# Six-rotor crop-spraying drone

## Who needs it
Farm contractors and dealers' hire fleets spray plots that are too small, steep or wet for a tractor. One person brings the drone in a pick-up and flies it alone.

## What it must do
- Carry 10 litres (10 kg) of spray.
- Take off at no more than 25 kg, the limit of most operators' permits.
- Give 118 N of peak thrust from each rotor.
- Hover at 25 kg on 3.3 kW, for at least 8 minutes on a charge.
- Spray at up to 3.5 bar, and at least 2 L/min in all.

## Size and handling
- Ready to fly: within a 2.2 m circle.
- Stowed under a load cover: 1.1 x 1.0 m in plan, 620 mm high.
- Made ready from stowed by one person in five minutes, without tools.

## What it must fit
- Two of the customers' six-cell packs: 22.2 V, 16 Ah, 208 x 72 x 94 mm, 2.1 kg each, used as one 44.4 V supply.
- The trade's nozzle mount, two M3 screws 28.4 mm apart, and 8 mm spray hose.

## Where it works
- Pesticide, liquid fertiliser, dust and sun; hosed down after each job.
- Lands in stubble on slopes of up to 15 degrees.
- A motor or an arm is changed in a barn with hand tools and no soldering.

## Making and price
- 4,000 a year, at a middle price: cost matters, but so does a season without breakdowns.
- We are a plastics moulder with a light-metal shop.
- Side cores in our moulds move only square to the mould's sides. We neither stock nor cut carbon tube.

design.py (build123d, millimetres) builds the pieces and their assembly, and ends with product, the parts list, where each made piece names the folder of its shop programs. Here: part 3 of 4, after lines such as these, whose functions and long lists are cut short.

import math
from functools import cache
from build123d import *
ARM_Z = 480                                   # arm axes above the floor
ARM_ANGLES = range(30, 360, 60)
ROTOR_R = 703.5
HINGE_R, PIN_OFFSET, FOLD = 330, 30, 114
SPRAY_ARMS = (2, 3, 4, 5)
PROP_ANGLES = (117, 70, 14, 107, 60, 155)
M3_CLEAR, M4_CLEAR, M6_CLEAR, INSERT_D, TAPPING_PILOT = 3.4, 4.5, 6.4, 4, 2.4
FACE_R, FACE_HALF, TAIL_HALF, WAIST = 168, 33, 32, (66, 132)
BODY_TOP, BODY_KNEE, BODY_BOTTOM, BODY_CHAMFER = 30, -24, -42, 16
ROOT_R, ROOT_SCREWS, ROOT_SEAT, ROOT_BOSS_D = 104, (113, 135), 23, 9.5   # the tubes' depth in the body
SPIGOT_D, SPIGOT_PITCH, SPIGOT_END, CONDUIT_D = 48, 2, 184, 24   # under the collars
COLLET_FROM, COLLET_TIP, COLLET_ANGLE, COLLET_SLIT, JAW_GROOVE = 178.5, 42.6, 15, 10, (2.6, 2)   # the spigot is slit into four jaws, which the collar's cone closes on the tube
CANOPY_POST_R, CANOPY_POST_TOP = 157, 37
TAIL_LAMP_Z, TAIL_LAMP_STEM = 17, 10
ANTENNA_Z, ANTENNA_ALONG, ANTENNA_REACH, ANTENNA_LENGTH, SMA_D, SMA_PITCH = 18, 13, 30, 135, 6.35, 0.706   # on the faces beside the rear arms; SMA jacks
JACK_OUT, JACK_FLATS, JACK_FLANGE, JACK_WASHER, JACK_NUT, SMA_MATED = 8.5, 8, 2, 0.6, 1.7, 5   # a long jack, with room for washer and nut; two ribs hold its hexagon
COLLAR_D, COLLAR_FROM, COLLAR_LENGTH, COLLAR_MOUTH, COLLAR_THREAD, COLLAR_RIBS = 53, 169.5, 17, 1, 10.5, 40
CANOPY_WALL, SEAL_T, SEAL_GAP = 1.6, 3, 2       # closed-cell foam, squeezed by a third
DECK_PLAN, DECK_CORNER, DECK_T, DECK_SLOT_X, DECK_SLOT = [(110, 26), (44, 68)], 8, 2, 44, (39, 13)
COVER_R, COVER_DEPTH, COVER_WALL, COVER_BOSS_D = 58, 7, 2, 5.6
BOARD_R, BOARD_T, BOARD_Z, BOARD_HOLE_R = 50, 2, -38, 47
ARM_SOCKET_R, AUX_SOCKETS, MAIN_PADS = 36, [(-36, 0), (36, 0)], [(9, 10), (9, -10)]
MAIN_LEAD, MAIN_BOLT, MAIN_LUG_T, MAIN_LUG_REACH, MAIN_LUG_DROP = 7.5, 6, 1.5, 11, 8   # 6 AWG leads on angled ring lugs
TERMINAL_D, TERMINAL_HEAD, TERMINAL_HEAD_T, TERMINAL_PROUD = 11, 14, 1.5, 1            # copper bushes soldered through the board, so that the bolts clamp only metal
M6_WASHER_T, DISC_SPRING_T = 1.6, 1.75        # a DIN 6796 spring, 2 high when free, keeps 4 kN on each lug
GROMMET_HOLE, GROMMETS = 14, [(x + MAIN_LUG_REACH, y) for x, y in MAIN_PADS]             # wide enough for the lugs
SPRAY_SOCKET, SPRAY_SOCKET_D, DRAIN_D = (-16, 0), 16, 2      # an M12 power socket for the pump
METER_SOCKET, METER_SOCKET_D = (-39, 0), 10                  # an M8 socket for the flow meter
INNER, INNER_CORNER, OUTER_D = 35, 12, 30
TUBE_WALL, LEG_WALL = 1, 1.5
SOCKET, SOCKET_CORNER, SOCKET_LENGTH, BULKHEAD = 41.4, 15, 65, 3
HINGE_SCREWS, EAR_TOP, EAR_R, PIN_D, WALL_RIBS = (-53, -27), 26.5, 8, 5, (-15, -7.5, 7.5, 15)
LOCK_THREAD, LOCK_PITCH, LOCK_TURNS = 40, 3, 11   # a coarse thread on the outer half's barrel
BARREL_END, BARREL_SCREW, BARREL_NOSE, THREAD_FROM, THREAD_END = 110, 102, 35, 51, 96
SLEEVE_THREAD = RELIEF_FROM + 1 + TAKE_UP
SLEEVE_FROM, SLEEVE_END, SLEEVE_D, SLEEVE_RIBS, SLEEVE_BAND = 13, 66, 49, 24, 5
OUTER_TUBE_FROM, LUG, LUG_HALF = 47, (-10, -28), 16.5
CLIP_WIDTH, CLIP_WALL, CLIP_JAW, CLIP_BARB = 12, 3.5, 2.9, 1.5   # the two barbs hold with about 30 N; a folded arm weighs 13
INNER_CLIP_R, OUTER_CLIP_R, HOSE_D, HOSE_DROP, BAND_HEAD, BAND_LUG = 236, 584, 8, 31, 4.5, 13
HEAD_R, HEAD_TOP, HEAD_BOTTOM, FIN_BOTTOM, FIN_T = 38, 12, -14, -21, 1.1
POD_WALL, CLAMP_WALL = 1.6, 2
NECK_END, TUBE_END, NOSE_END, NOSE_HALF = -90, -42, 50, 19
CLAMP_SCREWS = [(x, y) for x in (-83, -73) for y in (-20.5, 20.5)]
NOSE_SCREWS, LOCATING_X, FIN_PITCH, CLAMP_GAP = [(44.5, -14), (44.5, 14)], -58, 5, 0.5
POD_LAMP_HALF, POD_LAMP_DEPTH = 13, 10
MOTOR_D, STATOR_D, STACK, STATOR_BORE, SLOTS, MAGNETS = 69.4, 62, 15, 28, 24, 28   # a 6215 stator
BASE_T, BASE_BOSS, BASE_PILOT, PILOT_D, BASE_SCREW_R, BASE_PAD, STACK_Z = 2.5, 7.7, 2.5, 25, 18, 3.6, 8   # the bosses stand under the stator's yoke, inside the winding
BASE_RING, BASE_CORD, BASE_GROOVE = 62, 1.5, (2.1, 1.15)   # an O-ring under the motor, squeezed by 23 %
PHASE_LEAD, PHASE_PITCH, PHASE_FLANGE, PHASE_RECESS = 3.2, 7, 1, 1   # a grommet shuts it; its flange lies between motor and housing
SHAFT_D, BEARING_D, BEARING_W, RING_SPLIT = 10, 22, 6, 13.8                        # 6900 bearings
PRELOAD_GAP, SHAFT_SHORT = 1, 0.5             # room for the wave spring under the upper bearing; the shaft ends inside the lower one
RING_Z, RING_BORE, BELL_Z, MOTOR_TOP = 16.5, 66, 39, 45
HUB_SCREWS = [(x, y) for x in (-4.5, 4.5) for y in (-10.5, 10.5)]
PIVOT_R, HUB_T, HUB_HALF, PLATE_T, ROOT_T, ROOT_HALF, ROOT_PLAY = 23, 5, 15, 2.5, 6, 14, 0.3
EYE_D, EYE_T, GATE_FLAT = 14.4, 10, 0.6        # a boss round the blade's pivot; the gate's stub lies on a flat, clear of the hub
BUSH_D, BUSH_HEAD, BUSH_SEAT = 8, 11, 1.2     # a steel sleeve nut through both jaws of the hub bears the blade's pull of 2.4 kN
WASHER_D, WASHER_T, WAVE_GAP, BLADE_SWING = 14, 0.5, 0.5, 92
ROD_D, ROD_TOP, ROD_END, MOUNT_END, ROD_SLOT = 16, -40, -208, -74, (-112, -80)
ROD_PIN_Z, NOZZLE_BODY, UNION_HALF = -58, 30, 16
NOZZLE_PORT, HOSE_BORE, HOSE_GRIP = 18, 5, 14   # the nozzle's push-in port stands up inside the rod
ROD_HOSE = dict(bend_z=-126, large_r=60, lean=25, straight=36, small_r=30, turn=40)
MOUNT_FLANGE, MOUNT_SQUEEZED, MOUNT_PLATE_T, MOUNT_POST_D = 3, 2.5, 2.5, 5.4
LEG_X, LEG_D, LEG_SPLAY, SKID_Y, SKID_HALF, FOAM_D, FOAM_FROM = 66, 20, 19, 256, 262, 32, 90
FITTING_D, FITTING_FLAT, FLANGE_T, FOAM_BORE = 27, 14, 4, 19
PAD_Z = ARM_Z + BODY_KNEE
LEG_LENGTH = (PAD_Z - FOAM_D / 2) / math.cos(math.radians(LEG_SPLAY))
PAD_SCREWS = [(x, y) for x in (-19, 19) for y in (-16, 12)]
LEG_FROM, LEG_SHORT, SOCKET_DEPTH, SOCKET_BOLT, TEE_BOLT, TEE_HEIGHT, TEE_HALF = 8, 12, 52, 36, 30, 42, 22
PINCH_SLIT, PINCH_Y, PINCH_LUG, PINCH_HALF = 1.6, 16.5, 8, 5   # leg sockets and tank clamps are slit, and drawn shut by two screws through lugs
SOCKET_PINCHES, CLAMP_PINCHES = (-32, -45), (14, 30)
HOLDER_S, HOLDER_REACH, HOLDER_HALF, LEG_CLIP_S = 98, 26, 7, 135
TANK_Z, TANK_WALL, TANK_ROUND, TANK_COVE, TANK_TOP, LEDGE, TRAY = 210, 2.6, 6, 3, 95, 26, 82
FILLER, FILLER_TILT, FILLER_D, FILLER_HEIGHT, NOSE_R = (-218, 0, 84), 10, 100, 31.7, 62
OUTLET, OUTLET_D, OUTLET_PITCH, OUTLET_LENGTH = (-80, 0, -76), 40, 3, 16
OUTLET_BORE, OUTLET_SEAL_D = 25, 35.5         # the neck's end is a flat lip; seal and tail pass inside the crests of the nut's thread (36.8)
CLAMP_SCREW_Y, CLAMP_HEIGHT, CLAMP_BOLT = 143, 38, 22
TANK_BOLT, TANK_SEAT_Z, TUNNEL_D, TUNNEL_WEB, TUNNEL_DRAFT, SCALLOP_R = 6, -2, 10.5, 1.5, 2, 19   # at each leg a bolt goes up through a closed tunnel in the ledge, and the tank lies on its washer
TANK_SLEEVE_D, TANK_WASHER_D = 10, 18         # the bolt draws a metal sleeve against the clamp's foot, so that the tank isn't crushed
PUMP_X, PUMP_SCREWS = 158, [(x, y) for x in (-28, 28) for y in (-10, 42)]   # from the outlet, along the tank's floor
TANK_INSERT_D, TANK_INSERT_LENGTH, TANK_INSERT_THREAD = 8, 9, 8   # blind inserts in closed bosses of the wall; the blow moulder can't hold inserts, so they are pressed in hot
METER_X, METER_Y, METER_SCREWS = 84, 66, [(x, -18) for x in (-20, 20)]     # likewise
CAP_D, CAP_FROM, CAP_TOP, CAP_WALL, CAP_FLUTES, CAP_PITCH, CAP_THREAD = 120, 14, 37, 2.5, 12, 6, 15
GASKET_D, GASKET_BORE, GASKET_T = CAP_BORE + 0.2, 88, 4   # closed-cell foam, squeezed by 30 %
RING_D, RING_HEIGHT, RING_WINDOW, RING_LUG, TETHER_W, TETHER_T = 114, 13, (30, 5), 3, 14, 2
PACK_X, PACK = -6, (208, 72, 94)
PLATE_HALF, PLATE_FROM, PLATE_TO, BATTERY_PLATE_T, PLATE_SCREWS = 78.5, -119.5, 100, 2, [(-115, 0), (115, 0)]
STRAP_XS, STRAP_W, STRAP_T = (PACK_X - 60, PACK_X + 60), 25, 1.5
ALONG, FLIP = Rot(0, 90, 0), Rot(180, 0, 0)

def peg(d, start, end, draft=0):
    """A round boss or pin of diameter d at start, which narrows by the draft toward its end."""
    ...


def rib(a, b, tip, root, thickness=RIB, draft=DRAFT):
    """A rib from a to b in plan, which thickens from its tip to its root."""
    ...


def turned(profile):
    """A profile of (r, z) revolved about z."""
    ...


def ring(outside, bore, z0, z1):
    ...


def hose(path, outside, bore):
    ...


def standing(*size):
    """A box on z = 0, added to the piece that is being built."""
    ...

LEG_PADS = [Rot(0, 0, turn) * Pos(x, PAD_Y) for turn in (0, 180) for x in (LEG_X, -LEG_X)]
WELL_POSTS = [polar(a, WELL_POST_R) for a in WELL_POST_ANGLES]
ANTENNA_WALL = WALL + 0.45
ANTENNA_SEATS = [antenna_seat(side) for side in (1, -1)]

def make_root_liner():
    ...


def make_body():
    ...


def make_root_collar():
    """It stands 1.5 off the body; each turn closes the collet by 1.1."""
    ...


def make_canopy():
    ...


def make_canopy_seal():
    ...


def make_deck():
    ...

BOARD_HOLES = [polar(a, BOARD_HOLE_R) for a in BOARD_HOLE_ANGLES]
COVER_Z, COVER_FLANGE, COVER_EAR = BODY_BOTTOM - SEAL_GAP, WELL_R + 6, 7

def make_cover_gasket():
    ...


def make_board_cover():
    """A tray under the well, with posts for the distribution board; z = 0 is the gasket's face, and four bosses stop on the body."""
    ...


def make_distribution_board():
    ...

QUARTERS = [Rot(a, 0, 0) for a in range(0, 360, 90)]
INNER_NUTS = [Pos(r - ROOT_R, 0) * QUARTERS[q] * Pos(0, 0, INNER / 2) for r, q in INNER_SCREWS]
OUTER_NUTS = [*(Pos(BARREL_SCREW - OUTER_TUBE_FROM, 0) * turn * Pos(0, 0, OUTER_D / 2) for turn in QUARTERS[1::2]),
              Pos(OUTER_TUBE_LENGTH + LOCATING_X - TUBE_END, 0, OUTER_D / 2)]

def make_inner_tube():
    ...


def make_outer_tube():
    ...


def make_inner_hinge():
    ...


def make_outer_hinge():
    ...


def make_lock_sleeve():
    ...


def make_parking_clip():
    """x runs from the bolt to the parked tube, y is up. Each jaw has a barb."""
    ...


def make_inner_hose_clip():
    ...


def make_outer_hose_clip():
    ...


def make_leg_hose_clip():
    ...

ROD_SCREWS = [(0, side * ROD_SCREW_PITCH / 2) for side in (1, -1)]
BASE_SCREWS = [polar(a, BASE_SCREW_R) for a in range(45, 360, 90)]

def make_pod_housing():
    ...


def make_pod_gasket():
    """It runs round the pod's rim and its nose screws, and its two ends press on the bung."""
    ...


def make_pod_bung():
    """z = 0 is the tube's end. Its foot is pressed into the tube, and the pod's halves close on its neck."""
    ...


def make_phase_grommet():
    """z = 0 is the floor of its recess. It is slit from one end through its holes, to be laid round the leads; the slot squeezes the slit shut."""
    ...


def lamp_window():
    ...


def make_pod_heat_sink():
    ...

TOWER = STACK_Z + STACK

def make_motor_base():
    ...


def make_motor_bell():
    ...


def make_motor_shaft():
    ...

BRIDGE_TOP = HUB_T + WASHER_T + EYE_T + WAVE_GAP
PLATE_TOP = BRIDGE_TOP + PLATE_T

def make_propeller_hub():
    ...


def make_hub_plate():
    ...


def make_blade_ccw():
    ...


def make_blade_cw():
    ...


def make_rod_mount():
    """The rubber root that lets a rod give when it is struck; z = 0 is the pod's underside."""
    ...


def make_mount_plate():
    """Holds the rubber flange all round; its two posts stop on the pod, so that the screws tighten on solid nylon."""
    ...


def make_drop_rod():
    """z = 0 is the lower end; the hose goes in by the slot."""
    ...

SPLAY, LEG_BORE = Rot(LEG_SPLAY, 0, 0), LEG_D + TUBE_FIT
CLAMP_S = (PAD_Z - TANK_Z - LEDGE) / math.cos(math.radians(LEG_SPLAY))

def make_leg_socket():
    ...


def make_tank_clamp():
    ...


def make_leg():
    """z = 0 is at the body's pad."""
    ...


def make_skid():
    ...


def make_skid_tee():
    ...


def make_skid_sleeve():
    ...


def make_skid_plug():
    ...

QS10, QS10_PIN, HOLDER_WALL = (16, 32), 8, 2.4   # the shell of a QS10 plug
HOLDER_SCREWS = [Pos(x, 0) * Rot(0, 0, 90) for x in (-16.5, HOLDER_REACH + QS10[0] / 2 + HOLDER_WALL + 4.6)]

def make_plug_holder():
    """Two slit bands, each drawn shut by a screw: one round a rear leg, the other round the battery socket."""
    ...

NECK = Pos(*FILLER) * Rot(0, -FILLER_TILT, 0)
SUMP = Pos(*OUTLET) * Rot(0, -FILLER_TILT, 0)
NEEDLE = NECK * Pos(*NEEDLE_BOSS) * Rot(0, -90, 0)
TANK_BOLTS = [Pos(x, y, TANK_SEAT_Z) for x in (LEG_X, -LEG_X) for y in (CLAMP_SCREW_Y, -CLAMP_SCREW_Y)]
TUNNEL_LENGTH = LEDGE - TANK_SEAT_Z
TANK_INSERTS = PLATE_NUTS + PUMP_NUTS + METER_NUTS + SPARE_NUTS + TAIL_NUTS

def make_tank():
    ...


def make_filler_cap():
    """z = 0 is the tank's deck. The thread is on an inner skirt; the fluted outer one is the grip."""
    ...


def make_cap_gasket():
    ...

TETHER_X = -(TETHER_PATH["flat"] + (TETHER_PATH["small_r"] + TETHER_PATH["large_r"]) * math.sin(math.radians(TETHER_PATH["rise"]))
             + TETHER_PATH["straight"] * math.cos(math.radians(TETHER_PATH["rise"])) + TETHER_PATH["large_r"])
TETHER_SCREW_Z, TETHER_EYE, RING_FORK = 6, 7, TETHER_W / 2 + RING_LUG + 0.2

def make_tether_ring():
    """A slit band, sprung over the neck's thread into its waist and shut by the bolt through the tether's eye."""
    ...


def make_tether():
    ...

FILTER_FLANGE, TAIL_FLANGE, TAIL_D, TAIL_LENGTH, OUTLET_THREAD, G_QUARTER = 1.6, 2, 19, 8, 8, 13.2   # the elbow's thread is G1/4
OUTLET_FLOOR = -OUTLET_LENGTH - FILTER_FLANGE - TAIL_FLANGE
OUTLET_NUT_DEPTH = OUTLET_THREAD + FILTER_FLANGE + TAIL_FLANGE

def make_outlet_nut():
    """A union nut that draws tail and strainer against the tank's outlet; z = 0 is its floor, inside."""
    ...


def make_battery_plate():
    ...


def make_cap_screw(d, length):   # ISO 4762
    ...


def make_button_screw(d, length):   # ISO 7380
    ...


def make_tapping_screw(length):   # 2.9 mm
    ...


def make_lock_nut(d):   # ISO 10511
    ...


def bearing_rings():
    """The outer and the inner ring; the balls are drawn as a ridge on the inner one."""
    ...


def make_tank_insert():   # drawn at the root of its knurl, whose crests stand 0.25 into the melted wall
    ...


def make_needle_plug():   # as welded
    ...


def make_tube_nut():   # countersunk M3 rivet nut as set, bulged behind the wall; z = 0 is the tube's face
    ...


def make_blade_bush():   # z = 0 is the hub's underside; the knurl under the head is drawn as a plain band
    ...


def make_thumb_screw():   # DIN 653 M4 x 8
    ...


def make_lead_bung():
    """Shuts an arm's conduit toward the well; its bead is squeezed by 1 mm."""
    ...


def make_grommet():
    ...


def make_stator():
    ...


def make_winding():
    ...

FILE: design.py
def make_magnet_ring():
    with BuildPart() as rotor:
        add(ring(MOTOR_D, RING_BORE, 0, BELL_Z - RING_Z))
        add(peg(RING_BORE + 0.6, (0, 0, BELL_Z - RING_Z), (0, 0, BELL_Z - RING_Z - 0.4), 45), mode=Mode.SUBTRACT)
        with BuildSketch(Plane.XY.offset(HEAD_TOP + STACK_Z - RING_Z)):
            with PolarLocations(STATOR_D / 2 + 1.5, MAGNETS):
                Rectangle(2, 5.6)
        extrude(amount=STACK)
    return rotor.part


ESC_SIZE, ESC_TOP = (54, 42), 5.6


def make_speed_controller():
    """A potted board on its MOSFETs, with two capacitors lying on it, clear of the fingers at the phase plug."""
    with BuildPart() as esc:
        with GridLocations(8, 14, 6, 2):
            standing(6, 10, 2)
        with Locations((0, 0, 2)):
            standing(*ESC_SIZE, ESC_TOP - 2)
        add([peg(10, (-16, y, ESC_TOP + 4.8), (6, y, ESC_TOP + 4.8)) for y in (-16.5, 16.5)])
        with Locations((3 - ESC_SIZE[0] / 2, 0, ESC_TOP)):
            standing(6, 18, 7)
    return esc.part


def make_pod_lamp():
    with BuildPart() as lamp:
        add(lamp_window())
        add(rib((NOSE_END + 0.2, 0), (NOSE_END + 5, 0), HEAD_BOTTOM - 2, 0, 2 * POD_LAMP_HALF, 12))
        split(bisect_by=Plane.XY.offset(-CLAMP_GAP), keep=Keep.BOTTOM)
        with Locations((NOSE_END + 5, 0, 0)):   # the lens has three panes
            with GridLocations(0, 10, 1, 2):
                Box(1.2, 0.8, 40, mode=Mode.SUBTRACT)
    return lamp.part


def make_tail_lamp():
    with BuildPart() as lamp:
        with BuildSketch() as lens:
            Polygon((-11, -11), (11, -11), (16, 10), (-16, 10), align=None)
            fillet(lens.vertices(), 3)
        extrude(amount=4, taper=15)
        with Locations((0, 0, 4)):   # the ribs of the lens
            with GridLocations(2.4, 0, 8, 1):
                Box(1, 15, 1, mode=Mode.SUBTRACT)
        add(peg(TAIL_LAMP_STEM - 0.1, (0, 0, 0), (0, 0, -3)))
    return lamp.part


def cased(length, width, height):
    """A module's case, with a row of sockets in each end."""
    with BuildPart() as case:
        with BuildSketch():
            RectangleRounded(length, width, 3)
        extrude(amount=height)
        chamfer(case.edges().group_by(Axis.Z)[-1], 1)
        with Locations((length / 2, 0, height / 2), (-length / 2, 0, height / 2)):
            Box(1, width - 8, 5, mode=Mode.SUBTRACT)
    return case.part


CONTROLLER, POWER_MODULE, RECEIVER, HUB, PUCK = (68, 54, 16), (46, 28, 14), (44, 26, 12), (32, 40, 12), (50, 14)
MODULE_Y, HUB_X, PUCK_X = 42, 78, -82


def make_satellite_receiver():
    with BuildPart() as puck:
        Cylinder(PUCK[0] / 2, PUCK[1], align=(Align.CENTER, Align.CENTER, Align.MIN))
        fillet(puck.edges().group_by(Axis.Z)[-1], 6)
    return puck.part


XT90, XT30, MR60, MATED, PLUG_GRIP = (10.2, 21), (10.2, 5.2), (8, 22), 7, 0.04   # the shells of XT90, XT30 and MR60 plugs


def socket_shell(size, height):
    with BuildPart() as shell:
        with BuildSketch():
            RectangleRounded(*size, 1)
        extrude(amount=height)
        with BuildSketch(Plane.XY.offset(height)) as mouth:
            Rectangle(size[0] - 2, size[1] - 2)
            chamfer(mouth.vertices().group_by(Axis.Y)[-1], 1.2)   # the key
        extrude(amount=-MATED, mode=Mode.SUBTRACT)
    return shell.part


def plug_shell(size, height):
    with BuildPart() as shell:
        with BuildSketch():
            RectangleRounded(*size, 1)
        extrude(amount=height)
        with BuildSketch() as nose:
            Rectangle(size[0] - 2 + PLUG_GRIP, size[1] - 2 + PLUG_GRIP)
            chamfer(nose.vertices().group_by(Axis.Y)[-1], 1.2)
        extrude(amount=-MATED)
    return shell.part


def make_main_terminal():
    """z = 0 is the board's top."""
    bore, end = M6_CLEAR / 2, -BOARD_T - TERMINAL_PROUD
    return turned([(bore, end), (TERMINAL_D / 2 - 0.2, end), (TERMINAL_D / 2, end + 0.2), (TERMINAL_D / 2, 0), (TERMINAL_HEAD / 2, 0), (TERMINAL_HEAD / 2, TERMINAL_HEAD_T), (bore, TERMINAL_HEAD_T)])


def make_main_lug():
    """z = 0 is the terminal's lower end."""
    with BuildPart() as lug:
        with BuildSketch():
            with Locations((MAIN_LUG_REACH / 2, 0)):
                SlotCenterToCenter(MAIN_LUG_REACH, 2 * MAIN_BOLT)
            Circle(M6_CLEAR / 2, mode=Mode.SUBTRACT)
        extrude(amount=-MAIN_LUG_T)
        add(peg(MAIN_LEAD + 0.5, (MAIN_LUG_REACH, 0, 0), (MAIN_LUG_REACH, 0, -MAIN_LUG_DROP)))
    return lug.part


SOCKET_OUT, SOCKET_IN = 9, 7
SPRAY_PLUG, METER_PLUG = (12, 24, 26), (8, 19, 22)   # angled plugs: the coupling's thread, the drop to the cable, and the tail's length


def make_panel_socket(d, coupling):
    """z = 0 is the cover's underside."""
    r, bore = d / 2, coupling / 2
    return turned([(0, SOCKET_IN), (r, SOCKET_IN), (r, 0), (r + 2, 0), (r + 2, -3), (bore + 1.5, -3), (bore + 1.5, -SOCKET_OUT), (bore, -SOCKET_OUT), (bore, -1), (0, -1)])


def make_panel_nut(d, flats, height):
    with BuildPart() as nut:
        with BuildSketch():
            RegularPolygon(flats / 2, 6, major_radius=False)
            Circle(d / 2, mode=Mode.SUBTRACT)
        extrude(amount=height)
    return nut.part


def make_angled_plug(coupling, drop, tail):
    with BuildPart() as plug:
        add([peg(coupling, (0, 0, -2), (0, 0, -SOCKET_OUT)), peg(coupling + 3, (0, 0, -SOCKET_OUT), (0, 0, -drop - coupling / 2 - 1)), peg(coupling, (0, 0, -drop), (0, tail, -drop))])
    return plug.part


def make_antenna_jack():
    """z = 0 is the outside of the wall."""
    with BuildPart() as jack:
        with BuildSketch(Plane.XY.offset(-ANTENNA_WALL)):
            RegularPolygon(JACK_FLATS / 2, 6, major_radius=False)
        extrude(amount=-JACK_FLANGE)
        add([peg(SMA_D, (0, 0, -ANTENNA_WALL), (0, 0, JACK_OUT)), peg(4, (0, 0, -ANTENNA_WALL), (0, 0, -ANTENNA_WALL - 5))])
    return jack.part


def make_antenna():
    """Its plug bottoms on the jack, clear of the panel nut; its whip hangs from a knuckle."""
    mouth = JACK_OUT - SMA_MATED
    with BuildPart() as antenna:
        add([peg(9, (0, 0, mouth), (0, 0, 14)), peg(7.5, (0, 0, 14), (0, 0, ANTENNA_REACH)), peg(11, (-5.5, 0, ANTENNA_REACH), (ANTENNA_LENGTH, 0, ANTENNA_REACH), 1)])
        add(peg(SMA_D, (0, 0, mouth), (0, 0, JACK_OUT)), mode=Mode.SUBTRACT)
    return antenna.part


def make_battery_pack():
    with BuildPart() as pack:
        standing(*PACK)
        fillet(pack.edges().filter_by(Axis.X), 5)
    return pack.part

def make_battery_strap():
    """A loop over both packs and under the plate; z = 0 is the plate's top."""
    with BuildPart() as strap:
        with BuildSketch(Plane.YZ) as loop:
            with Locations((0, (PACK[2] - BATTERY_PLATE_T) / 2)):
                Rectangle(2 * PACK[1], PACK[2] + BATTERY_PLATE_T)
            fillet(loop.vertices().group_by(Axis.Y)[-1], 5)
            inside = loop.sketch_local
            offset(amount=STRAP_T)
            add(inside, mode=Mode.SUBTRACT)
        extrude(amount=STRAP_W / 2, both=True)
    return strap.part


# ---- Bought: the wet side. Under the tank, x and z are from the outlet; valves, turbine and collets are left out of the passages
LINE_Z, PUMP_AXIS, PUMP_PORT, MAIN_HOSE, PUSH_IN = -41, -27, 38, 12, 10
ELBOW_END, METER_HALF, TEE_REACH = 24, 30, 20


def make_outlet_filter():
    grip, r = OUTLET_BORE / 2 + 0.4, OUTLET_BORE / 2 - 0.5
    with BuildPart() as strainer:
        add(turned([(9, 0), (OUTLET_SEAL_D / 2, 0), (OUTLET_SEAL_D / 2, 2), (grip, 2), (grip, 5), (r, 7), (r - 2, 34), (0, 34), (0, 33), (r - 3, 33), (r - 1, 2), (9, 2)]))
        with Locations((0, 0, 20)):   # windows for the mesh
            with PolarLocations(r - 2, 6):
                Box(6, 7.5, 22, mode=Mode.SUBTRACT)
    return strainer.part


def make_outlet_tail():
    return turned([(G_QUARTER / 2, TAIL_FLANGE), (OUTLET_SEAL_D / 2, TAIL_FLANGE), (OUTLET_SEAL_D / 2, 0), (TAIL_D / 2, 0), (TAIL_D / 2, -TAIL_LENGTH), (G_QUARTER / 2, -TAIL_LENGTH)])


def make_outlet_elbow():
    seat = OUTLET_FLOOR - TAIL_LENGTH
    with BuildPart() as elbow:
        add([peg(G_QUARTER, (0, 0, seat + 8), (0, 0, seat)), peg(18, (0, 0, seat), (0, 0, LINE_Z - 9)), peg(17, (0, 0, LINE_Z), (ELBOW_END, 0, LINE_Z))])
        add([peg(8, (0, 0, seat + 8), (0, 0, LINE_Z - 4)), peg(7.8, (0, 0, LINE_Z), (ELBOW_END, 0, LINE_Z)),
             peg(MAIN_HOSE, (ELBOW_END - PUSH_IN, 0, LINE_Z), (ELBOW_END, 0, LINE_Z))], mode=Mode.SUBTRACT)
    return elbow.part


def make_suction_hose():
    """A free loop from the elbow to the flow meter, which lets the strainer drop out when its nut is undone."""
    port = METER_Y + METER_HALF
    with BuildLine(Plane.XY.offset(LINE_Z)) as path:
        Line((0, ELBOW_END - PUSH_IN), (0, port))
        JernArc((0, port), (0, 1), METER_X / 2, -180)
        Line((METER_X, port), (METER_X, port - PUSH_IN))
    return hose(path.wire(), MAIN_HOSE, 8)


def make_pump_hose():
    r = METER_Y - METER_HALF
    with BuildLine(Plane.XY.offset(LINE_Z)) as path:
        Line((METER_X, r + PUSH_IN), (METER_X, r))
        JernArc((METER_X, r), (0, -1), r, 90)
        Line((METER_X + r, 0), (PUMP_X - PUMP_PORT + PUSH_IN, 0))
    return hose(path.wire(), MAIN_HOSE, 8)


def make_flow_meter():
    """It lies across the tank's floor, on a foot of its own."""
    ends = [way * METER_HALF for way in (1, -1)]
    with BuildPart() as meter:
        with BuildSketch():
            with Locations((0, -10)):
                RectangleRounded(52, 28, 5)
            with Locations(*METER_SCREWS):
                Circle(M4_CLEAR / 2, mode=Mode.SUBTRACT)
        extrude(amount=-3)
        add([peg(17, *((0, y, LINE_Z) for y in ends)), peg(32, (0, 0, LINE_Z - 12), (0, 0, LINE_Z + 14)), peg(14, (0, -4, LINE_Z + 14), (0, -4, -3))])
        add([peg(8, *((0, y, LINE_Z) for y in ends)), *(peg(MAIN_HOSE, (0, y - math.copysign(PUSH_IN, y), LINE_Z), (0, y, LINE_Z)) for y in ends)], mode=Mode.SUBTRACT)
    return meter.part


def make_pump():
    """Foot, diaphragm head, crank case and motor; 123 x 76 x 52."""
    with BuildPart() as pump:
        with BuildSketch():
            with Locations((0, 16)):
                RectangleRounded(68, 66, 5)
            with Locations(*PUMP_SCREWS):
                Circle(M4_CLEAR / 2, mode=Mode.SUBTRACT)
        extrude(amount=-3)
        with BuildSketch(Plane.XZ.offset(22)):
            with Locations((0, PUMP_AXIS)):
                RectangleRounded(45, 50, 8)
        extrude(amount=-62)
        add([peg(43, (0, 40, PUMP_AXIS), (0, 101, PUMP_AXIS)), peg(18, (-PUMP_PORT, 0, LINE_Z), (PUMP_PORT, 0, LINE_Z))])
        add([peg(8, (-PUMP_PORT, 0, LINE_Z), (PUMP_PORT, 0, LINE_Z)), *(peg(MAIN_HOSE, (way * (PUMP_PORT - PUSH_IN), 0, LINE_Z), (way * PUMP_PORT, 0, LINE_Z)) for way in (1, -1)),
             peg(24, (0, 16, PUMP_AXIS), (0, 32, PUMP_AXIS)), peg(6.05, (0, 32, PUMP_AXIS), (0, 101, PUMP_AXIS)), peg(25, (0, 50, PUMP_AXIS), (0, 90, PUMP_AXIS))], mode=Mode.SUBTRACT)
    return pump.part


def make_pump_rotor():
    with BuildPart() as rotor:
        add([peg(6, (0, 30, 0), (0, 100, 0)), peg(24, (0, 50.05, 0), (0, 89.95, 0)), peg(16, (1.5, 20, 0), (1.5, 30, 0))])
    return rotor.part


def push_in_run(half):
    """A straight push-in fitting for 8 mm hose, along x."""
    with BuildPart() as run:
        add([peg(11, (-half, 0, 0), (half, 0, 0)), *(peg(14, (way * 5, 0, 0), (way * (half - 3), 0, 0)) for way in (1, -1))])
    return run.part


def make_hose_union():
    with BuildPart() as union:
        add(push_in_run(UNION_HALF))
        add(peg(HOSE_D, (-UNION_HALF, 0, 0), (UNION_HALF, 0, 0)), mode=Mode.SUBTRACT)
    return union.part


def make_hose_tee(stem=14, bore=HOSE_D):
    with BuildPart() as tee:
        add([push_in_run(TEE_REACH), peg(stem, (0, 0, 0), (0, 0, -TEE_REACH - 2))])
        add([peg(HOSE_D, (-TEE_REACH, 0, 0), (TEE_REACH, 0, 0)), peg(bore - 0.2, (0, 0, 0), (0, 0, -TEE_REACH - 2))], mode=Mode.SUBTRACT)
    return tee.part


@cache
def rod_hose_path():
    """From the nozzle's port up the rod, out by its slot and into the union; x and z are the pod's."""
    size = ROD_HOSE
    with BuildLine(Plane.XZ) as path:
        up = Line((0, ROD_END + NOZZLE_PORT - HOSE_GRIP), (0, size["bend_z"]))
        bend = JernArc(up @ 1, up % 1, size["large_r"], size["lean"])
        out = Line(bend @ 1, bend @ 1 + (bend % 1) * size["straight"])
        over = JernArc(out @ 1, out % 1, size["small_r"], size["turn"])
        Line(over @ 1, over @ 1 + (over % 1) * UNION_HALF)
    return path.wire()


def make_rod_hose():
    return hose(rod_hose_path(), HOSE_D, HOSE_BORE)


def bayonet():
    return peg(4, (0, -10, -NOZZLE_BODY - 4.5), (0, 10, -NOZZLE_BODY - 4.5))


def make_nozzle_body():
    """z = 0 is the rod's end; the barrel at the side holds the anti-drip diaphragm. Its 8 mm push-in port is plugged on the hose before it goes up into the rod."""
    port = ROD_D / 2 - TUBE_WALL - 0.2
    with BuildPart() as nozzle:
        add(turned([(0, NOZZLE_PORT), (port - 0.5, NOZZLE_PORT), (port, NOZZLE_PORT - 0.5), (port, 0), (ROD_D / 2, 0), (ROD_D / 2, 16), (10.5, 16), (10.5, -2), (9, -4), (9, -NOZZLE_BODY), (7, -NOZZLE_BODY), (7, -NOZZLE_BODY - 8), (0, -NOZZLE_BODY - 8)]))
        add([peg(20, (-11, 0, -13), (14, 0, -13)), peg(27, (14, 0, -13), (27, 0, -13), 4), peg(7, (-12, -7, 10), (-12, 7, 10)), bayonet()])
        add([peg(HOSE_BORE, (0, 0, NOZZLE_PORT), (0, 0, -NOZZLE_BODY - 8)), peg(HOSE_D, (0, 0, NOZZLE_PORT), (0, 0, NOZZLE_PORT - HOSE_GRIP))], mode=Mode.SUBTRACT)
    return nozzle.part


def make_nozzle_cap():
    with BuildPart() as cap:
        with BuildSketch():
            Circle(15)
            SlotOverall(42, 8, rotation=-30)
        extrude(amount=-14)
        add(peg(16, (0, 0, -14), (0, 0, -20), 15))
        with BuildSketch():   # ribbed pockets round the bayonet
            with PolarLocations(11.2, 12, start_angle=15):
                Rectangle(4, 3.4)
        extrude(amount=-2, mode=Mode.SUBTRACT)
        add([peg(14, (0, 0, 0), (0, 0, -8)), peg(1.4, (0, 0, 0), (0, 0, -20)), Pos(0, 0, NOZZLE_BODY) * bayonet()], mode=Mode.SUBTRACT)
    return cap.part


def make_breather():
    """z = 0 is the cap's top; the tether's eye turns on its shoulder."""
    return turned([(1, -6), (6, -6), (6, 0), (7, 0), (7, TETHER_T + 0.3), (15, TETHER_T + 0.3), (15, 6), (14, 7), (1, 7)])


# ---- Where things sit
CENTRE, TANK = Pos(0, 0, ARM_Z), Pos(0, 0, TANK_Z)
ARMS = [CENTRE * Rot(0, 0, a) for a in ARM_ANGLES]
HINGES = [arm * Pos(HINGE_R, 0) for arm in ARMS]
CLIPS = [hinge * Pos(*LUG) * Rot(0, 0, FOLD - 150) for hinge in HINGES]
PODS = [arm * Pos(ROTOR_R, 0) for arm in ARMS]
ROTORS = [pod * Rot(0, 0, rest - a) for pod, rest, a in zip(PODS, PROP_ANGLES, ARM_ANGLES)]
PIVOTS = [rotor * Rot(0, 0, a) * Pos(PIVOT_R, 0, MOTOR_TOP) for rotor in ROTORS for a in (0, 180)]
SPRAY = [PODS[k - 1] for k in SPRAY_ARMS]
NOZZLES = [PODS[k - 1] * Pos(0, 0, ROD_END) * Rot(0, 0, 180 - ARM_ANGLES[k - 1]) for k in SPRAY_ARMS]
HOSE_CLIPS = {r: [ARMS[k - 1] * Pos(r, 0) * ALONG * Rot(0, 0, 90) for k in SPRAY_ARMS] for r in (INNER_CLIP_R, OUTER_CLIP_R)}
PADS = [Pos(0, 0, PAD_Z) * pad for pad in LEG_PADS]
LEGS = [pad * SPLAY for pad in PADS]
SKIDS = [Rot(0, 0, a) * Pos(0, SKID_Y, FOAM_D / 2) * SPLAY for a in (0, 180)]
HOLDERS = [LEGS[n] * Pos(0, 0, -HOLDER_S) * Rot(0, 0, 90 + turn) for n, turn in ((0, -30), (3, 30))]
LEG_CLIPS = [LEGS[n] * Pos(0, 0, -LEG_CLIP_S) * turn for n, turn in ((1, Rot(0, 0, 140)), (2, Rot(0, 0, -140) * Rot(0, 180, 0)))]
LEG_BOLTS = [*(leg * Pos(0, 0, -s) * Rot(0, way * 90, 0) for s in (SOCKET_BOLT, CLAMP_S - CLAMP_BOLT) for leg, way in zip(LEGS, (1, -1, 1, -1))),
             *(leg * Pos(0, 0, z - LEG_LENGTH) * Rot(-90, 0, 0) for z in (TEE_BOLT, 0) for leg in LEGS)]
DECK, BOARD, COVER = (CENTRE * Pos(0, 0, z) for z in (BODY_TOP + DECK_T, BOARD_Z + BOARD_T, COVER_Z))
ARM_SOCKETS = [BOARD * Rot(0, 0, a) * Pos(ARM_SOCKET_R, 0) for a in ARM_ANGLES]
TERMINALS = [BOARD * Pos(*p) for p in MAIN_PADS]
MAIN_LUGS = [CENTRE * Pos(*p, BOARD_Z - TERMINAL_PROUD) for p in MAIN_PADS]
LOOM, METER_LOOM = (COVER * Pos(*p, -COVER_DEPTH) for p in (SPRAY_SOCKET, METER_SOCKET))
PINCHES = [leg * Pos(0, PINCH_Y, z) * Rot(0, way * 90, 0) for heights in (SOCKET_PINCHES, [z - CLAMP_S for z in CLAMP_PINCHES]) for leg, way in zip(LEGS, (1, -1, 1, -1)) for z in heights]
HANGERS = [TANK * bolt for bolt in TANK_BOLTS]
ANTENNAS = [CENTRE * seat for seat in ANTENNA_SEATS]
PLATE = TANK * Pos(0, 0, TRAY + BATTERY_PLATE_T)
PUMP = TANK * SUMP * Pos(PUMP_X, 0)
METER = TANK * SUMP * Pos(METER_X, METER_Y)
PUMP_TEE = PUMP * Pos(PUMP_PORT - PUSH_IN + TEE_REACH + 2, 0, LINE_Z) * ALONG * Rot(0, 0, 90)
SIDE_TEES = [Pos(-46, y, 428) for y in (160, -160)]
UNION = Pos(rod_hose_path() @ 1) * Rot(0, 90 - ROD_HOSE["lean"] - ROD_HOSE["turn"], 0) * Pos(HOSE_GRIP - UNION_HALF, 0)
UNIONS = [pod * UNION for pod in SPRAY]
BEARING_ZS = (HEAD_TOP - BASE_PILOT, HEAD_TOP + TOWER - BEARING_W)
ESC_Z = HEAD_BOTTOM + POD_WALL
PHASE_SOCKET = Pos(2, 0, ESC_Z + ESC_TOP + MR60[0] / 2) * ALONG
SOCKET_HEIGHT, PLUG_HEIGHT = 15, 8
BALANCE_PLUG, BALANCE_PLUGS = (8, 20, 5), [TANK * Pos(122, y, TRAY) for y in (48, -48)]   # each pack's lead for the charger

if __name__ == "__main__":
    insert, m3_nut, m4_nut = ring(INSERT_D, 3, -6, 0), make_lock_nut(3), make_lock_nut(4)
    m3x8, m3x10, m4x8, m4x10 = (make_button_screw(*size) for size in ((3, 8), (3, 10), (4, 8), (4, 10)))
    tapping, band_screw = make_tapping_screw(9.5), make_tapping_screw(13)
    tube_nut, m4_washer, (outer_ring, inner_ring) = make_tube_nut(), ring(12, 4.3, 0, 1), bearing_rings()
    blade_z = HUB_T + WASHER_T + EYE_T / 2

    def at(places, piece, offsets=(Location(),)):
        """A copy of the piece at each offset from each place."""
        return [place * shift * piece for place in places for shift in offsets]

    def on(points, z, turn=Location()):
        return [Pos(*p, z) * turn for p in points]

    assembly = Compound(children=[
        CENTRE * make_body(),  # Body-1
        *at(ARMS, make_root_liner()),  # Root liner
        *at(ARMS, insert, on([(CANOPY_POST_R, 0)], CANOPY_POST_TOP)),  # Insert
        *at([CENTRE], insert, on(WELL_POSTS, BODY_TOP) + on(WELL_POSTS, BODY_BOTTOM, FLIP)),  # Insert
        *at(PADS, insert, on(PAD_SCREWS, 0, FLIP)),  # Insert
        CENTRE * Pos(0, 0, BODY_TOP) * make_canopy_seal(),  # Canopy seal-1
        CENTRE * Pos(0, 0, BODY_TOP + SEAL_GAP) * make_canopy(),  # Canopy-1
        *at(ARMS, m3x8, on([(CANOPY_POST_R, 0)], CANOPY_POST_TOP + CANOPY_WALL)),  # Canopy screw
        CENTRE * Pos(FACE_R - 0.28, 0, TAIL_LAMP_Z) * Rot(0, 89, 0) * Rot(0, 0, 90) * make_tail_lamp(),  # Tail lamp-1
        *at(ANTENNAS, make_antenna_jack()),  # Antenna jack
        *at(ANTENNAS, ring(10.2, SMA_D + 0.1, 0, JACK_WASHER)),  # Jack washer
        *at(ANTENNAS, make_panel_nut(SMA_D, JACK_FLATS, JACK_NUT), [Pos(0, 0, JACK_WASHER)]),  # Jack nut
        *at(ANTENNAS, make_antenna()),  # Antenna
        DECK * Pos(0, 0, -DECK_T) * make_deck(),  # Deck-1
        *at([DECK], m3x8, on(WELL_POSTS, 0)),  # Deck screw
        DECK * cased(*CONTROLLER),  # Flight controller-1
        DECK * Pos(0, MODULE_Y) * cased(*POWER_MODULE),  # Power module-1
        DECK * Pos(0, -MODULE_Y) * cased(*RECEIVER),  # Radio receiver-1
        DECK * Pos(HUB_X, 0) * cased(*HUB),  # CAN hub-1
        DECK * Pos(PUCK_X, 0) * make_satellite_receiver(),  # Satellite receiver-1
        COVER * make_board_cover(),  # Board cover-1
        COVER * make_cover_gasket(),  # Cover gasket-1
        *at([COVER], m3x10, on(WELL_POSTS, -COVER_WALL, FLIP)),  # Cover screw
        *at([COVER], make_grommet(), on(GROMMETS, -COVER_DEPTH)),  # Grommet
        LOOM * make_panel_socket(SPRAY_SOCKET_D, SPRAY_PLUG[0]),  # Spray socket-1
        LOOM * Pos(0, 0, COVER_WALL) * make_panel_nut(SPRAY_SOCKET_D, 19, 3),  # Spray socket nut-1
        LOOM * make_angled_plug(*SPRAY_PLUG),  # Spray plug-1
        METER_LOOM * make_panel_socket(METER_SOCKET_D, METER_PLUG[0]),  # Meter socket-1
        METER_LOOM * Pos(0, 0, COVER_WALL) * make_panel_nut(METER_SOCKET_D, 13, 3),  # Meter socket nut-1
        METER_LOOM * make_angled_plug(*METER_PLUG),  # Meter plug-1
        BOARD * Pos(0, 0, -BOARD_T) * make_distribution_board(),  # Distribution board-1
        *at([BOARD], tapping, on(BOARD_HOLES, 0)),  # Board screw
        *at(TERMINALS, make_main_terminal()),  # Main terminal
        *at(MAIN_LUGS, make_main_lug()),  # Main lug
        *at(MAIN_LUGS, ring(12, M6_CLEAR, -M6_WASHER_T, 0), [Pos(0, 0, -MAIN_LUG_T)]),  # Lug washer
        *at(MAIN_LUGS, make_button_screw(MAIN_BOLT, 20), [Pos(0, 0, -MAIN_LUG_T - M6_WASHER_T) * FLIP]),  # Lug bolt
        *at(TERMINALS, ring(14, M6_CLEAR, 0, DISC_SPRING_T), [Pos(0, 0, TERMINAL_HEAD_T)]),  # Lug disc
        *at(TERMINALS, make_lock_nut(MAIN_BOLT), [Pos(0, 0, TERMINAL_HEAD_T + DISC_SPRING_T)]),  # Lug nut
        *at(ARM_SOCKETS, socket_shell(XT90, SOCKET_HEIGHT)),  # Arm socket
        *at(ARM_SOCKETS, plug_shell(XT90, PLUG_HEIGHT), [Pos(0, 0, SOCKET_HEIGHT)]),  # Arm plug
        *at([BOARD], socket_shell(XT30, 10), on(AUX_SOCKETS, 0)),  # Small socket
        *at([BOARD], plug_shell(XT30, 6), on(AUX_SOCKETS, 10)),  # Small plug
        *at(ARMS, make_lead_bung()),  # Lead bung

        *at(ARMS, make_root_collar(), [Pos(COLLAR_FROM, 0) * ALONG]),  # Root collar
        *at(ARMS, make_inner_tube(), [Pos(ROOT_R, 0)]),  # Inner tube
        *at([arm * Pos(ROOT_R, 0) for arm in ARMS], tube_nut, INNER_NUTS),  # Tube nut
        *at(ARMS, make_cap_screw(3, 12), [Pos(r, 0) * turn * Pos(0, 0, ROOT_SEAT) for turn in QUARTERS[::2] for r in ROOT_SCREWS]),  # Root screw
        *at(HINGES, make_inner_hinge()),  # Inner hinge
        *at(HINGES, m3x10, [Pos(x, 0) * turn * Pos(0, 0, SOCKET / 2) for x in HINGE_SCREWS for turn in QUARTERS]),  # Hinge screw
        *at(HINGES, make_cap_screw(PIN_D, 60), [Pos(0, PIN_OFFSET, EAR_TOP)]),  # Pivot bolt
        *at(HINGES, make_lock_nut(PIN_D), [Pos(0, PIN_OFFSET, -EAR_TOP) * FLIP]),  # Pivot nut
        *at(CLIPS, make_parking_clip(), [Rot(90, 0, 0)]),  # Parking clip
        *at(CLIPS, make_cap_screw(3, 45), [Pos(0, 0, LUG_HALF + CLIP_WALL)]),  # Clip bolt
        *at(CLIPS, m3_nut, [Pos(0, 0, -LUG_HALF - CLIP_WALL) * FLIP]),  # Clip nut
        *at(HINGES, make_outer_hinge()),  # Outer hinge
        *at(HINGES, make_cap_screw(3, 10), [Pos(BARREL_SCREW, 0) * turn * Pos(0, 0, BARREL_NOSE / 2) for turn in QUARTERS[1::2]]),  # Barrel screw
        *at(HINGES, make_lock_sleeve(), [Pos(SLEEVE_FROM, 0) * ALONG]),  # Lock sleeve
        *at(HINGES, make_outer_tube(), [Pos(OUTER_TUBE_FROM, 0)]),  # Outer tube
        *at([hinge * Pos(OUTER_TUBE_FROM, 0) for hinge in HINGES], tube_nut, OUTER_NUTS),  # Tube nut

        *at(PODS, make_pod_housing()),  # Pod housing
        *at(PODS, make_pod_heat_sink()),  # Pod heat sink
        *at(PODS, make_pod_gasket(), [Pos(0, 0, -CLAMP_GAP)]),  # Pod gasket
        *at(PODS, make_pod_bung(), [Pos(TUBE_END, 0) * ALONG]),  # Pod bung
        *at(PODS, make_cap_screw(3, 14), on(CLAMP_SCREWS, 7)),  # Clamp screw
        *at(PODS, make_button_screw(3, 20), on(NOSE_SCREWS, HEAD_TOP)),  # Nose screw
        *at(PODS, m3x10, [Pos(LOCATING_X, 0, OUTER_D / 2 + CLAMP_WALL + 0.5)]),  # Locating screw
        *at(PODS, make_speed_controller(), [Pos(0, 0, ESC_Z)]),  # Speed controller
        *at(PODS, socket_shell(MR60, 13), [PHASE_SOCKET]),  # Phase socket
        *at(PODS, plug_shell(MR60, PLUG_HEIGHT), [PHASE_SOCKET * Pos(0, 0, 13)]),  # Phase plug
        *at(PODS, make_pod_lamp()),  # Pod lamp
        *at(PODS, make_motor_base(), [Pos(0, 0, HEAD_TOP)]),  # Motor base
        *at(PODS, Solid.make_torus((BASE_RING + BASE_CORD) / 2, BASE_CORD / 2), [Pos(0, 0, HEAD_TOP + BASE_GROOVE[1] - BASE_CORD / 2)]),  # Base seal
        *at(PODS, make_phase_grommet(), [Pos(0, 0, HEAD_TOP - PHASE_RECESS)]),  # Phase grommet
        *at(PODS, m3x8, on(BASE_SCREWS, HEAD_TOP - BASE_PAD, FLIP)),  # Base screw
        *at(PODS, make_stator(), [Pos(0, 0, HEAD_TOP + STACK_Z)]),  # Stator
        *at(PODS, make_winding(), [Pos(0, 0, HEAD_TOP + STACK_Z)]),  # Winding
        *at(PODS, outer_ring, [Pos(0, 0, z) for z in BEARING_ZS]),  # Bearing outer ring
        *at(PODS, inner_ring, [Pos(0, 0, z) for z in BEARING_ZS]),  # Bearing inner ring
        *at(PODS, ring(BEARING_D - 0.4, 17, -PRELOAD_GAP, 0), [Pos(0, 0, BEARING_ZS[1])]),  # Bearing spring
        *at(ROTORS, ring(13, SHAFT_D + 0.1, BEARING_ZS[0] + BEARING_W, BEARING_ZS[1])),  # Bearing spacer
        *at(ROTORS, make_motor_shaft(), [Pos(0, 0, BEARING_ZS[0] + SHAFT_SHORT)]),  # Motor shaft
        *at(ROTORS, m4_washer, [Pos(0, 0, BEARING_ZS[0] - 1)]),  # Shaft washer
        *at(ROTORS, m4x8, [Pos(0, 0, BEARING_ZS[0] - 1) * FLIP]),  # Shaft screw
        *at(ROTORS, make_motor_bell(), [Pos(0, 0, BELL_Z)]),  # Motor bell
        *at(ROTORS, make_magnet_ring(), [Pos(0, 0, RING_Z)]),  # Magnet ring
        *at(ROTORS, make_propeller_hub(), [Pos(0, 0, MOTOR_TOP)]),  # Propeller hub
        *at(ROTORS, make_hub_plate(), [Pos(0, 0, MOTOR_TOP + BRIDGE_TOP)]),  # Hub plate
        *at(ROTORS, make_button_screw(3, 25), on(HUB_SCREWS, MOTOR_TOP + PLATE_TOP)),  # Hub screw
        *at(PIVOTS, m4x10, [Pos(0, 0, PLATE_TOP + 1)]),  # Blade bolt
        *at(PIVOTS, m4_washer, [Pos(0, 0, PLATE_TOP)]),  # Bolt washer
        *at(PIVOTS, make_blade_bush()),  # Blade bush
        *at(PIVOTS, ring(WASHER_D, BUSH_D + 0.2, 0, WASHER_T), [Pos(0, 0, HUB_T)]),  # Blade washer
        *at(PIVOTS, ring(WASHER_D, BUSH_D + 0.2, 0, WAVE_GAP), [Pos(0, 0, BRIDGE_TOP - WAVE_GAP)]),  # Wave washer
        *at([p for k, p in enumerate(PIVOTS) if k % 4 < 2], make_blade_ccw(), [Pos(0, 0, blade_z)]),  # Blade CCW
        *at([p for k, p in enumerate(PIVOTS) if k % 4 > 1], make_blade_cw(), [Pos(0, 0, blade_z)]),  # Blade CW

        *at(SPRAY, make_rod_mount(), [Pos(0, 0, FIN_BOTTOM)]),  # Rod mount
        *at(SPRAY, make_mount_plate(), [Pos(0, 0, FIN_BOTTOM - MOUNT_SQUEEZED)]),  # Mount plate
        *at(SPRAY, m3x10, on(ROD_SCREWS, FIN_BOTTOM - MOUNT_SQUEEZED - MOUNT_PLATE_T, FLIP)),  # Mount screw
        *at(SPRAY, make_drop_rod(), [Pos(0, 0, ROD_END)]),  # Drop rod
        *at(SPRAY, make_button_screw(3, 30), [Pos(11.1, 0, ROD_PIN_Z) * ALONG]),  # Rod bolt
        *at(SPRAY, m3_nut, [Pos(-11.1, 0, ROD_PIN_Z) * ALONG * FLIP]),  # Rod nut
        *at(SPRAY, make_rod_hose()),  # Rod hose
        *at(NOZZLES, make_nozzle_body()),  # Nozzle body
        *at(NOZZLES, make_nozzle_cap(), [Pos(0, 0, -NOZZLE_BODY)]),  # Nozzle cap
        *at(HOSE_CLIPS[INNER_CLIP_R], make_inner_hose_clip()),  # Inner hose clip
        *at(HOSE_CLIPS[OUTER_CLIP_R], make_outer_hose_clip()),  # Outer hose clip
        *at(HOSE_CLIPS[INNER_CLIP_R] + HOSE_CLIPS[OUTER_CLIP_R], band_screw, [Pos(BAND_HEAD, 9 - HOSE_DROP) * ALONG]),  # Band screw
        *at(UNIONS, make_hose_union()),  # Hose union
        *at(SIDE_TEES, make_hose_tee()),  # Hose tee

        *at(LEGS, make_leg_socket()),  # Leg socket
        *at(PADS, m3x10, on(PAD_SCREWS, -FLANGE_T, FLIP)),  # Pad screw
        *at(LEGS, make_leg()),  # Leg
        *at(LEGS, make_tank_clamp(), [Pos(0, 0, -CLAMP_S)]),  # Tank clamp
        *at(LEGS, make_skid_tee(), [Pos(0, 0, -LEG_LENGTH)]),  # Skid tee
        *at(LEG_BOLTS, make_button_screw(4, 35), [Pos(0, 0, FITTING_FLAT)]),  # Leg bolt
        *at(LEG_BOLTS, m4_nut, [Pos(0, 0, -FITTING_FLAT) * FLIP]),  # Leg nut
        *at(PINCHES, make_button_screw(3, 16), [Pos(0, 0, PINCH_HALF)]),  # Pinch bolt
        *at(PINCHES, m3_nut, [Pos(0, 0, -PINCH_HALF) * FLIP]),  # Pinch nut
        *at(SKIDS, make_skid()),  # Skid
        *at(SKIDS, make_skid_sleeve(), [Rot(0, a, 0) * Pos(0, 0, FOAM_FROM) for a in (90, -90)]),  # Skid sleeve
        *at(SKIDS, make_skid_plug(), [Rot(0, a, 0) * Pos(0, 0, SKID_HALF - 3) for a in (90, -90)]),  # Skid plug
        *at(HOLDERS, make_plug_holder()),  # Plug holder
        *at(HOLDERS, band_screw, [screw * Pos(BAND_HEAD, 0) * ALONG for screw in HOLDER_SCREWS]),  # Band screw
        *at(HOLDERS, socket_shell(QS10, 22), [Pos(HOLDER_REACH, 0, 8) * FLIP]),  # Battery socket
        *at(HOLDERS, plug_shell(QS10, 12), [Pos(HOLDER_REACH, 0, -14) * FLIP]),  # Battery plug
        *at(LEG_CLIPS, make_leg_hose_clip()),  # Leg hose clip
        *at(LEG_CLIPS, band_screw, [Pos(BAND_HEAD, 9 - HOSE_DROP) * ALONG]),  # Band screw

        TANK * make_tank(),  # Tank-1
        TANK * NEEDLE * make_needle_plug(),  # Needle plug-1
        *at([TANK], make_tank_insert(), TANK_INSERTS),  # Tank insert
        *at(HANGERS, ring(TANK_SLEEVE_D, M6_CLEAR, 0, TUNNEL_LENGTH)),  # Tank sleeve
        *at(HANGERS, ring(TANK_WASHER_D, M6_CLEAR, -M6_WASHER_T, 0)),  # Tank washer

        *at(HANGERS, make_button_screw(TANK_BOLT, 45), [Pos(0, 0, -M6_WASHER_T) * FLIP]),  # Tank screw
        *at(HANGERS, make_lock_nut(TANK_BOLT), [Pos(0, 0, TUNNEL_LENGTH + FLANGE_T) * Rot(0, 0, 90)]),  # Tank nut
        TANK * NECK * make_tether_ring(),  # Tether ring-1
        TANK * NECK * make_tether(),  # Tether-1
        TANK * NECK * Pos(TETHER_X, RING_FORK, TETHER_SCREW_Z) * QUARTERS[3] * make_button_screw(3, 25),  # Tether bolt-1
        TANK * NECK * Pos(TETHER_X, -RING_FORK, TETHER_SCREW_Z) * QUARTERS[1] * m3_nut,  # Tether nut-1
        TANK * NECK * make_filler_cap(),  # Filler cap-1
        TANK * NECK * Pos(0, 0, CAP_TOP - CAP_WALL - GASKET_T) * make_cap_gasket(),  # Cap gasket-1
        TANK * NECK * Pos(0, 0, CAP_TOP) * make_breather(),  # Breather-1
        TANK * SUMP * Pos(0, 0, OUTLET_FLOOR + TAIL_FLANGE - 0.2) * make_outlet_filter(),  # Outlet filter-1
        TANK * SUMP * Pos(0, 0, OUTLET_FLOOR) * make_outlet_tail(),  # Outlet tail-1
        TANK * SUMP * Pos(0, 0, OUTLET_FLOOR) * make_outlet_nut(),  # Outlet nut-1
        TANK * SUMP * Rot(0, 0, 90) * make_outlet_elbow(),  # Outlet elbow-1
        TANK * SUMP * make_suction_hose(),  # Suction hose-1
        METER * make_flow_meter(),  # Flow meter-1
        *at([METER], m4x10, on(METER_SCREWS, -3, FLIP)),  # Meter screw
        TANK * SUMP * make_pump_hose(),  # Pump hose-1
        PUMP * make_pump(),  # Pump-1
        PUMP * Pos(0, 0, PUMP_AXIS) * make_pump_rotor(),  # Pump rotor-1
        *at([PUMP], m4x10, on(PUMP_SCREWS, -3, FLIP)),  # Pump screw
        PUMP_TEE * make_hose_tee(MAIN_HOSE),  # Pump tee-1
        PLATE * Pos(0, 0, -BATTERY_PLATE_T) * make_battery_plate(),  # Battery plate-1
        PLATE * Pos(*PLATE_SCREWS[0]) * m4x8,  # Plate screw-1
        PLATE * Pos(*PLATE_SCREWS[1]) * make_thumb_screw(),  # Thumb screw-1
        *at([PLATE], make_battery_pack(), [Pos(PACK_X, y * PACK[1] / 2) for y in (1, -1)]),  # Battery pack
        *at(BALANCE_PLUGS, socket_shell(BALANCE_PLUG[2:0:-1], BALANCE_PLUG[0]), [Pos(0, 0, BALANCE_PLUG[2] / 2) * ALONG]),  # Balance plug
        *at([PLATE], make_battery_strap(), [Pos(x, 0) for x in STRAP_XS]),  # Battery strap
    ])

    # ---- The product
    SIX = range(1, 7)

    def xyz(place, *point):
        return [round(v, 3) for v in (place * Pos(*(point or (0, 0, 0)))).position]

    def way(place, *direction):
        return [round(v, 5) for v in ((place * Pos(*direction)).position - place.position).normalized()]

    def nth(name, k, each=1):
        """The copies of a piece in the k-th of its sets."""
        return [f"{name}-{(k - 1) * each + i + 1}" for i in range(each)]

    def every(name, count, first=1):
        return [f"{name}-{i}" for i in range(first, first + count)]

    def made(name, material, finish, **more):
        return {name: {"folder": name.lower().replace(" ", "_"), "material": material, "finish": finish, **more}}

    def unit(name, finish, material, grams, **more):
        return {"bought": name, "finish": finish, "material": material, "grams": grams, **more}

    def thread(male, d, pitch, start, end):
        return {"threads": [{"male": male, "d": d, "pitch": pitch, "from": list(start), "to": list(end)}]}

    NYLON, BLACK, FOAM, ALU, DIE_CAST = "PA6-GF30", "#1d1e21 plastic", "#303236 foam", "aluminium 6061-T6", "aluminium A380"
    MOTOR, PUMP_UNIT = "frameless outrunner motor 6215, 180 rpm/V, 48 V 80 A peak, coated windings", "brushless motor 48 V 2 A with driver and diaphragm pump head, 5 L/min, 0.35 MPa"
    NOZZLE = "flat spray nozzle 110-015 with 8 mm push-in port, anti-drip valve, 16 mm rod clamp and quarter-turn cap"
    HOSE, BEARING = "#d9d2a8 plastic", {"bought": "BEARING 6900 2RS stainless"}
    fasteners = {
        "ISO7380 M3x8": ["Base screw", "Canopy screw", "Deck screw"], "ISO7380 M3x16": ["Pinch bolt"],
        "ISO7380 M3x10": ["Hinge screw", "Locating screw", "Cover screw", "Mount screw", "Pad screw"], "ISO7380 M3x20": ["Nose screw"], "ISO7380 M3x25": ["Hub screw", "Tether bolt"], "ISO7380 M3x30": ["Rod bolt"],
        "ISO7380 M4x8": ["Shaft screw", "Plate screw"], "ISO7380 M4x10": ["Pump screw", "Meter screw", "Blade bolt"], "ISO7380 M4x35": ["Leg bolt"],
        "ISO7380 M6x20": ["Lug bolt"], "ISO7380 M6x45": ["Tank screw"], "ISO7089 M6": ["Lug washer"],
        "ISO4762 M3x10": ["Barrel screw"], "ISO4762 M3x12": ["Root screw"], "ISO4762 M3x14": ["Clamp screw"], "ISO4762 M3x45": ["Clip bolt"], "ISO4762 M5x60": ["Pivot bolt"],
        "ISO10511 M3": ["Clip nut", "Rod nut", "Tether nut", "Pinch nut"], "ISO10511 M4": ["Leg nut"], "ISO7040 M5": ["Pivot nut"], "ISO7040 M6": ["Lug nut", "Tank nut"],
        "TAPPING 2.9x9.5": ["Board screw"], "TAPPING 2.9x13": ["Band screw"]}
    unpatched = ["Board screw", "Band screw", "Tank screw", "Tank nut", "Lug washer", *(f"{name} {part}" for name in ("Rod", "Leg", "Clip", "Pivot", "Tether", "Lug", "Pinch") for part in ("bolt", "nut"))]
    pieces = {
        **made("Body", NYLON, BLACK), **made("Root liner", NYLON, BLACK, **thread(True, SPIGOT_D, SPIGOT_PITCH, (COLLET_FROM, 0, 0), (FACE_R + 1, 0, 0))),
        **made("Canopy", "ASA", "#1f4fc4 plastic"), **made("Canopy seal", "foam", FOAM), **made("Cover gasket", "foam", FOAM), **made("Deck", "ABS", BLACK),
        **made("Board cover", NYLON, BLACK), **made("Distribution board", "FR4", "green"),
        **made("Root collar", NYLON, BLACK, **thread(False, SPIGOT_D, SPIGOT_PITCH, (0, 0, COLLAR_MOUTH), (0, 0, COLLAR_THREAD))),
        **made("Inner tube", ALU, "black anodised"), **made("Outer tube", ALU, "black anodised"),
        **made("Inner hinge", NYLON, BLACK), **made("Outer hinge", NYLON, BLACK, **thread(True, LOCK_THREAD, LOCK_PITCH, (THREAD_END, 0, 0), (THREAD_FROM, 0, 0))),
        **made("Lock sleeve", NYLON, BLACK, **thread(False, LOCK_THREAD, LOCK_PITCH, (0, 0, SLEEVE_THREAD - SLEEVE_FROM), (0, 0, SLEEVE_END - SLEEVE_FROM))), **made("Parking clip", NYLON, BLACK),
        **made("Pod housing", DIE_CAST, "black paint"), **made("Pod heat sink", DIE_CAST, "black paint"), **made("Motor base", DIE_CAST, "black paint"),
        **made("Pod gasket", "foam", FOAM), **made("Pod bung", "silicone", "black rubber"), **made("Phase grommet", "silicone", "black rubber"),
        **made("Motor bell", DIE_CAST, "black paint"), **made("Motor shaft", "stainless steel 303", "stainless steel"),
        **made("Propeller hub", DIE_CAST, "black paint"), **made("Hub plate", "aluminium 5052-H32", "black anodised"),
        **made("Blade CCW", NYLON, "#2e3034 plastic"), **made("Blade CW", NYLON, "#2e3034 plastic"),
        **made("Rod mount", "silicone", "black rubber"), **made("Mount plate", NYLON, BLACK), **made("Drop rod", ALU, "black anodised"),
        **made("Inner hose clip", "PA6", BLACK), **made("Outer hose clip", "PA6", BLACK), **made("Leg hose clip", "PA6", BLACK), **made("Plug holder", "PA6", BLACK),
        **made("Leg socket", NYLON, BLACK), **made("Tank clamp", NYLON, BLACK), **made("Skid tee", NYLON, BLACK),
        **made("Leg", ALU, "black anodised"), **made("Skid", ALU, "black anodised"),
        **made("Skid sleeve", "foam", FOAM), **made("Skid plug", "TPE", "black rubber"),
        **made("Tank", "HDPE", "#e9e7de plastic", threads=[*thread(True, FILLER_D, CAP_PITCH, xyz(NECK, 0, 0, FILLER_HEIGHT - 1), xyz(NECK, 0, 0, CAP_FROM + 1))["threads"],
                                                          *thread(True, OUTLET_D, OUTLET_PITCH, xyz(SUMP, 0, 0, -OUTLET_LENGTH), xyz(SUMP, 0, 0, -OUTLET_THREAD))["threads"]]),
        **made("Filler cap", "PP", BLACK, threads=[*thread(False, FILLER_D, CAP_PITCH, (0, 0, CAP_TOP - CAP_WALL - CAP_THREAD), (0, 0, CAP_TOP - CAP_WALL))["threads"],
                                                   *thread(False, 12, 1.5, (0, 0, CAP_TOP), (0, 0, CAP_TOP - CAP_WALL - 3))["threads"]]),
        **made("Cap gasket", "foam", FOAM), **made("Tether ring", "PP", BLACK), **made("Tether", "TPE", "black rubber"),
        **made("Outlet nut", "PP", BLACK, **thread(False, OUTLET_D, OUTLET_PITCH, (0, 0, OUTLET_NUT_DEPTH), (0, 0, 0))),
        **made("Battery plate", "aluminium 5052-H32", "black anodised"),
        **{name: {"bought": f"{standard} stainless{'' if name in unpatched else ' with locking patch'}", "finish": "stainless steel"} for standard, names in fasteners.items() for name in names},
        "Insert": {"bought": "INSERT M3x6"}, "Base seal": {"bought": f"ORING {BASE_RING}x{BASE_CORD}", "material": "rubber FKM", "finish": "black rubber"}, "Bearing outer ring": BEARING, "Bearing inner ring": BEARING,
        "Bearing spring": unit("bearing preload wave spring for a 22 mm seat, 2 free, 30 N at 1 mm", "stainless steel", "stainless spring steel 301", 0.3),   # drawn flat
        "Bearing spacer": unit("precision spacer 13 x 10.1 x 13.5, aluminium", "aluminium", ALU, 1.9),
        "Blade bush": unit("flat-head sleeve nut M4, barrel 8 x 17, knurled under its head, stainless", "stainless steel", "stainless steel 303", 5.7, **thread(False, 4, 0.7, (0, 0, PLATE_TOP), (0, 0, BUSH_SEAT))),
        "Blade washer": unit("nylon shim washer 14 x 8.2 x 0.5", "white plastic", "PA6", 0.1),
        "Wave washer": unit("light wave spring washer 14 x 8.2, 1.4 free, 60 N at 0.5 mm", "stainless steel", "stainless spring steel 301", 0.2),   # drawn flat
        **{name: unit("DIN 9021 washer M4, stainless", "stainless steel", "stainless steel 304", 0.8) for name in ("Shaft washer", "Bolt washer")},
        "Thumb screw": unit("DIN 653 knurled thumb screw M4 x 8, stainless, with locking patch", "stainless steel", "stainless steel 303", 6, **thread(True, 4, 0.7, (0, 0, 0), (0, 0, -8))),
        "Tank insert": unit("blind heat-set insert M4, 8 over the knurl x 9, grooved, for a 7.5 hole, stainless", "stainless steel", "stainless steel 303", 2.7,
                            **thread(False, 4, 0.7, (0, 0, 0), (0, 0, -TANK_INSERT_THREAD))),
        "Needle plug": unit("spin-weld plug 10, natural HDPE", "#e9e7de plastic", "HDPE", 0.2),
        "Tank sleeve": unit("spacer sleeve 10 x 6.4 x 28, stainless", "stainless steel", "stainless steel 304", 10.3),
        "Tank washer": unit("DIN 9021 washer M6, stainless", "stainless steel", "stainless steel 304", 2.8),
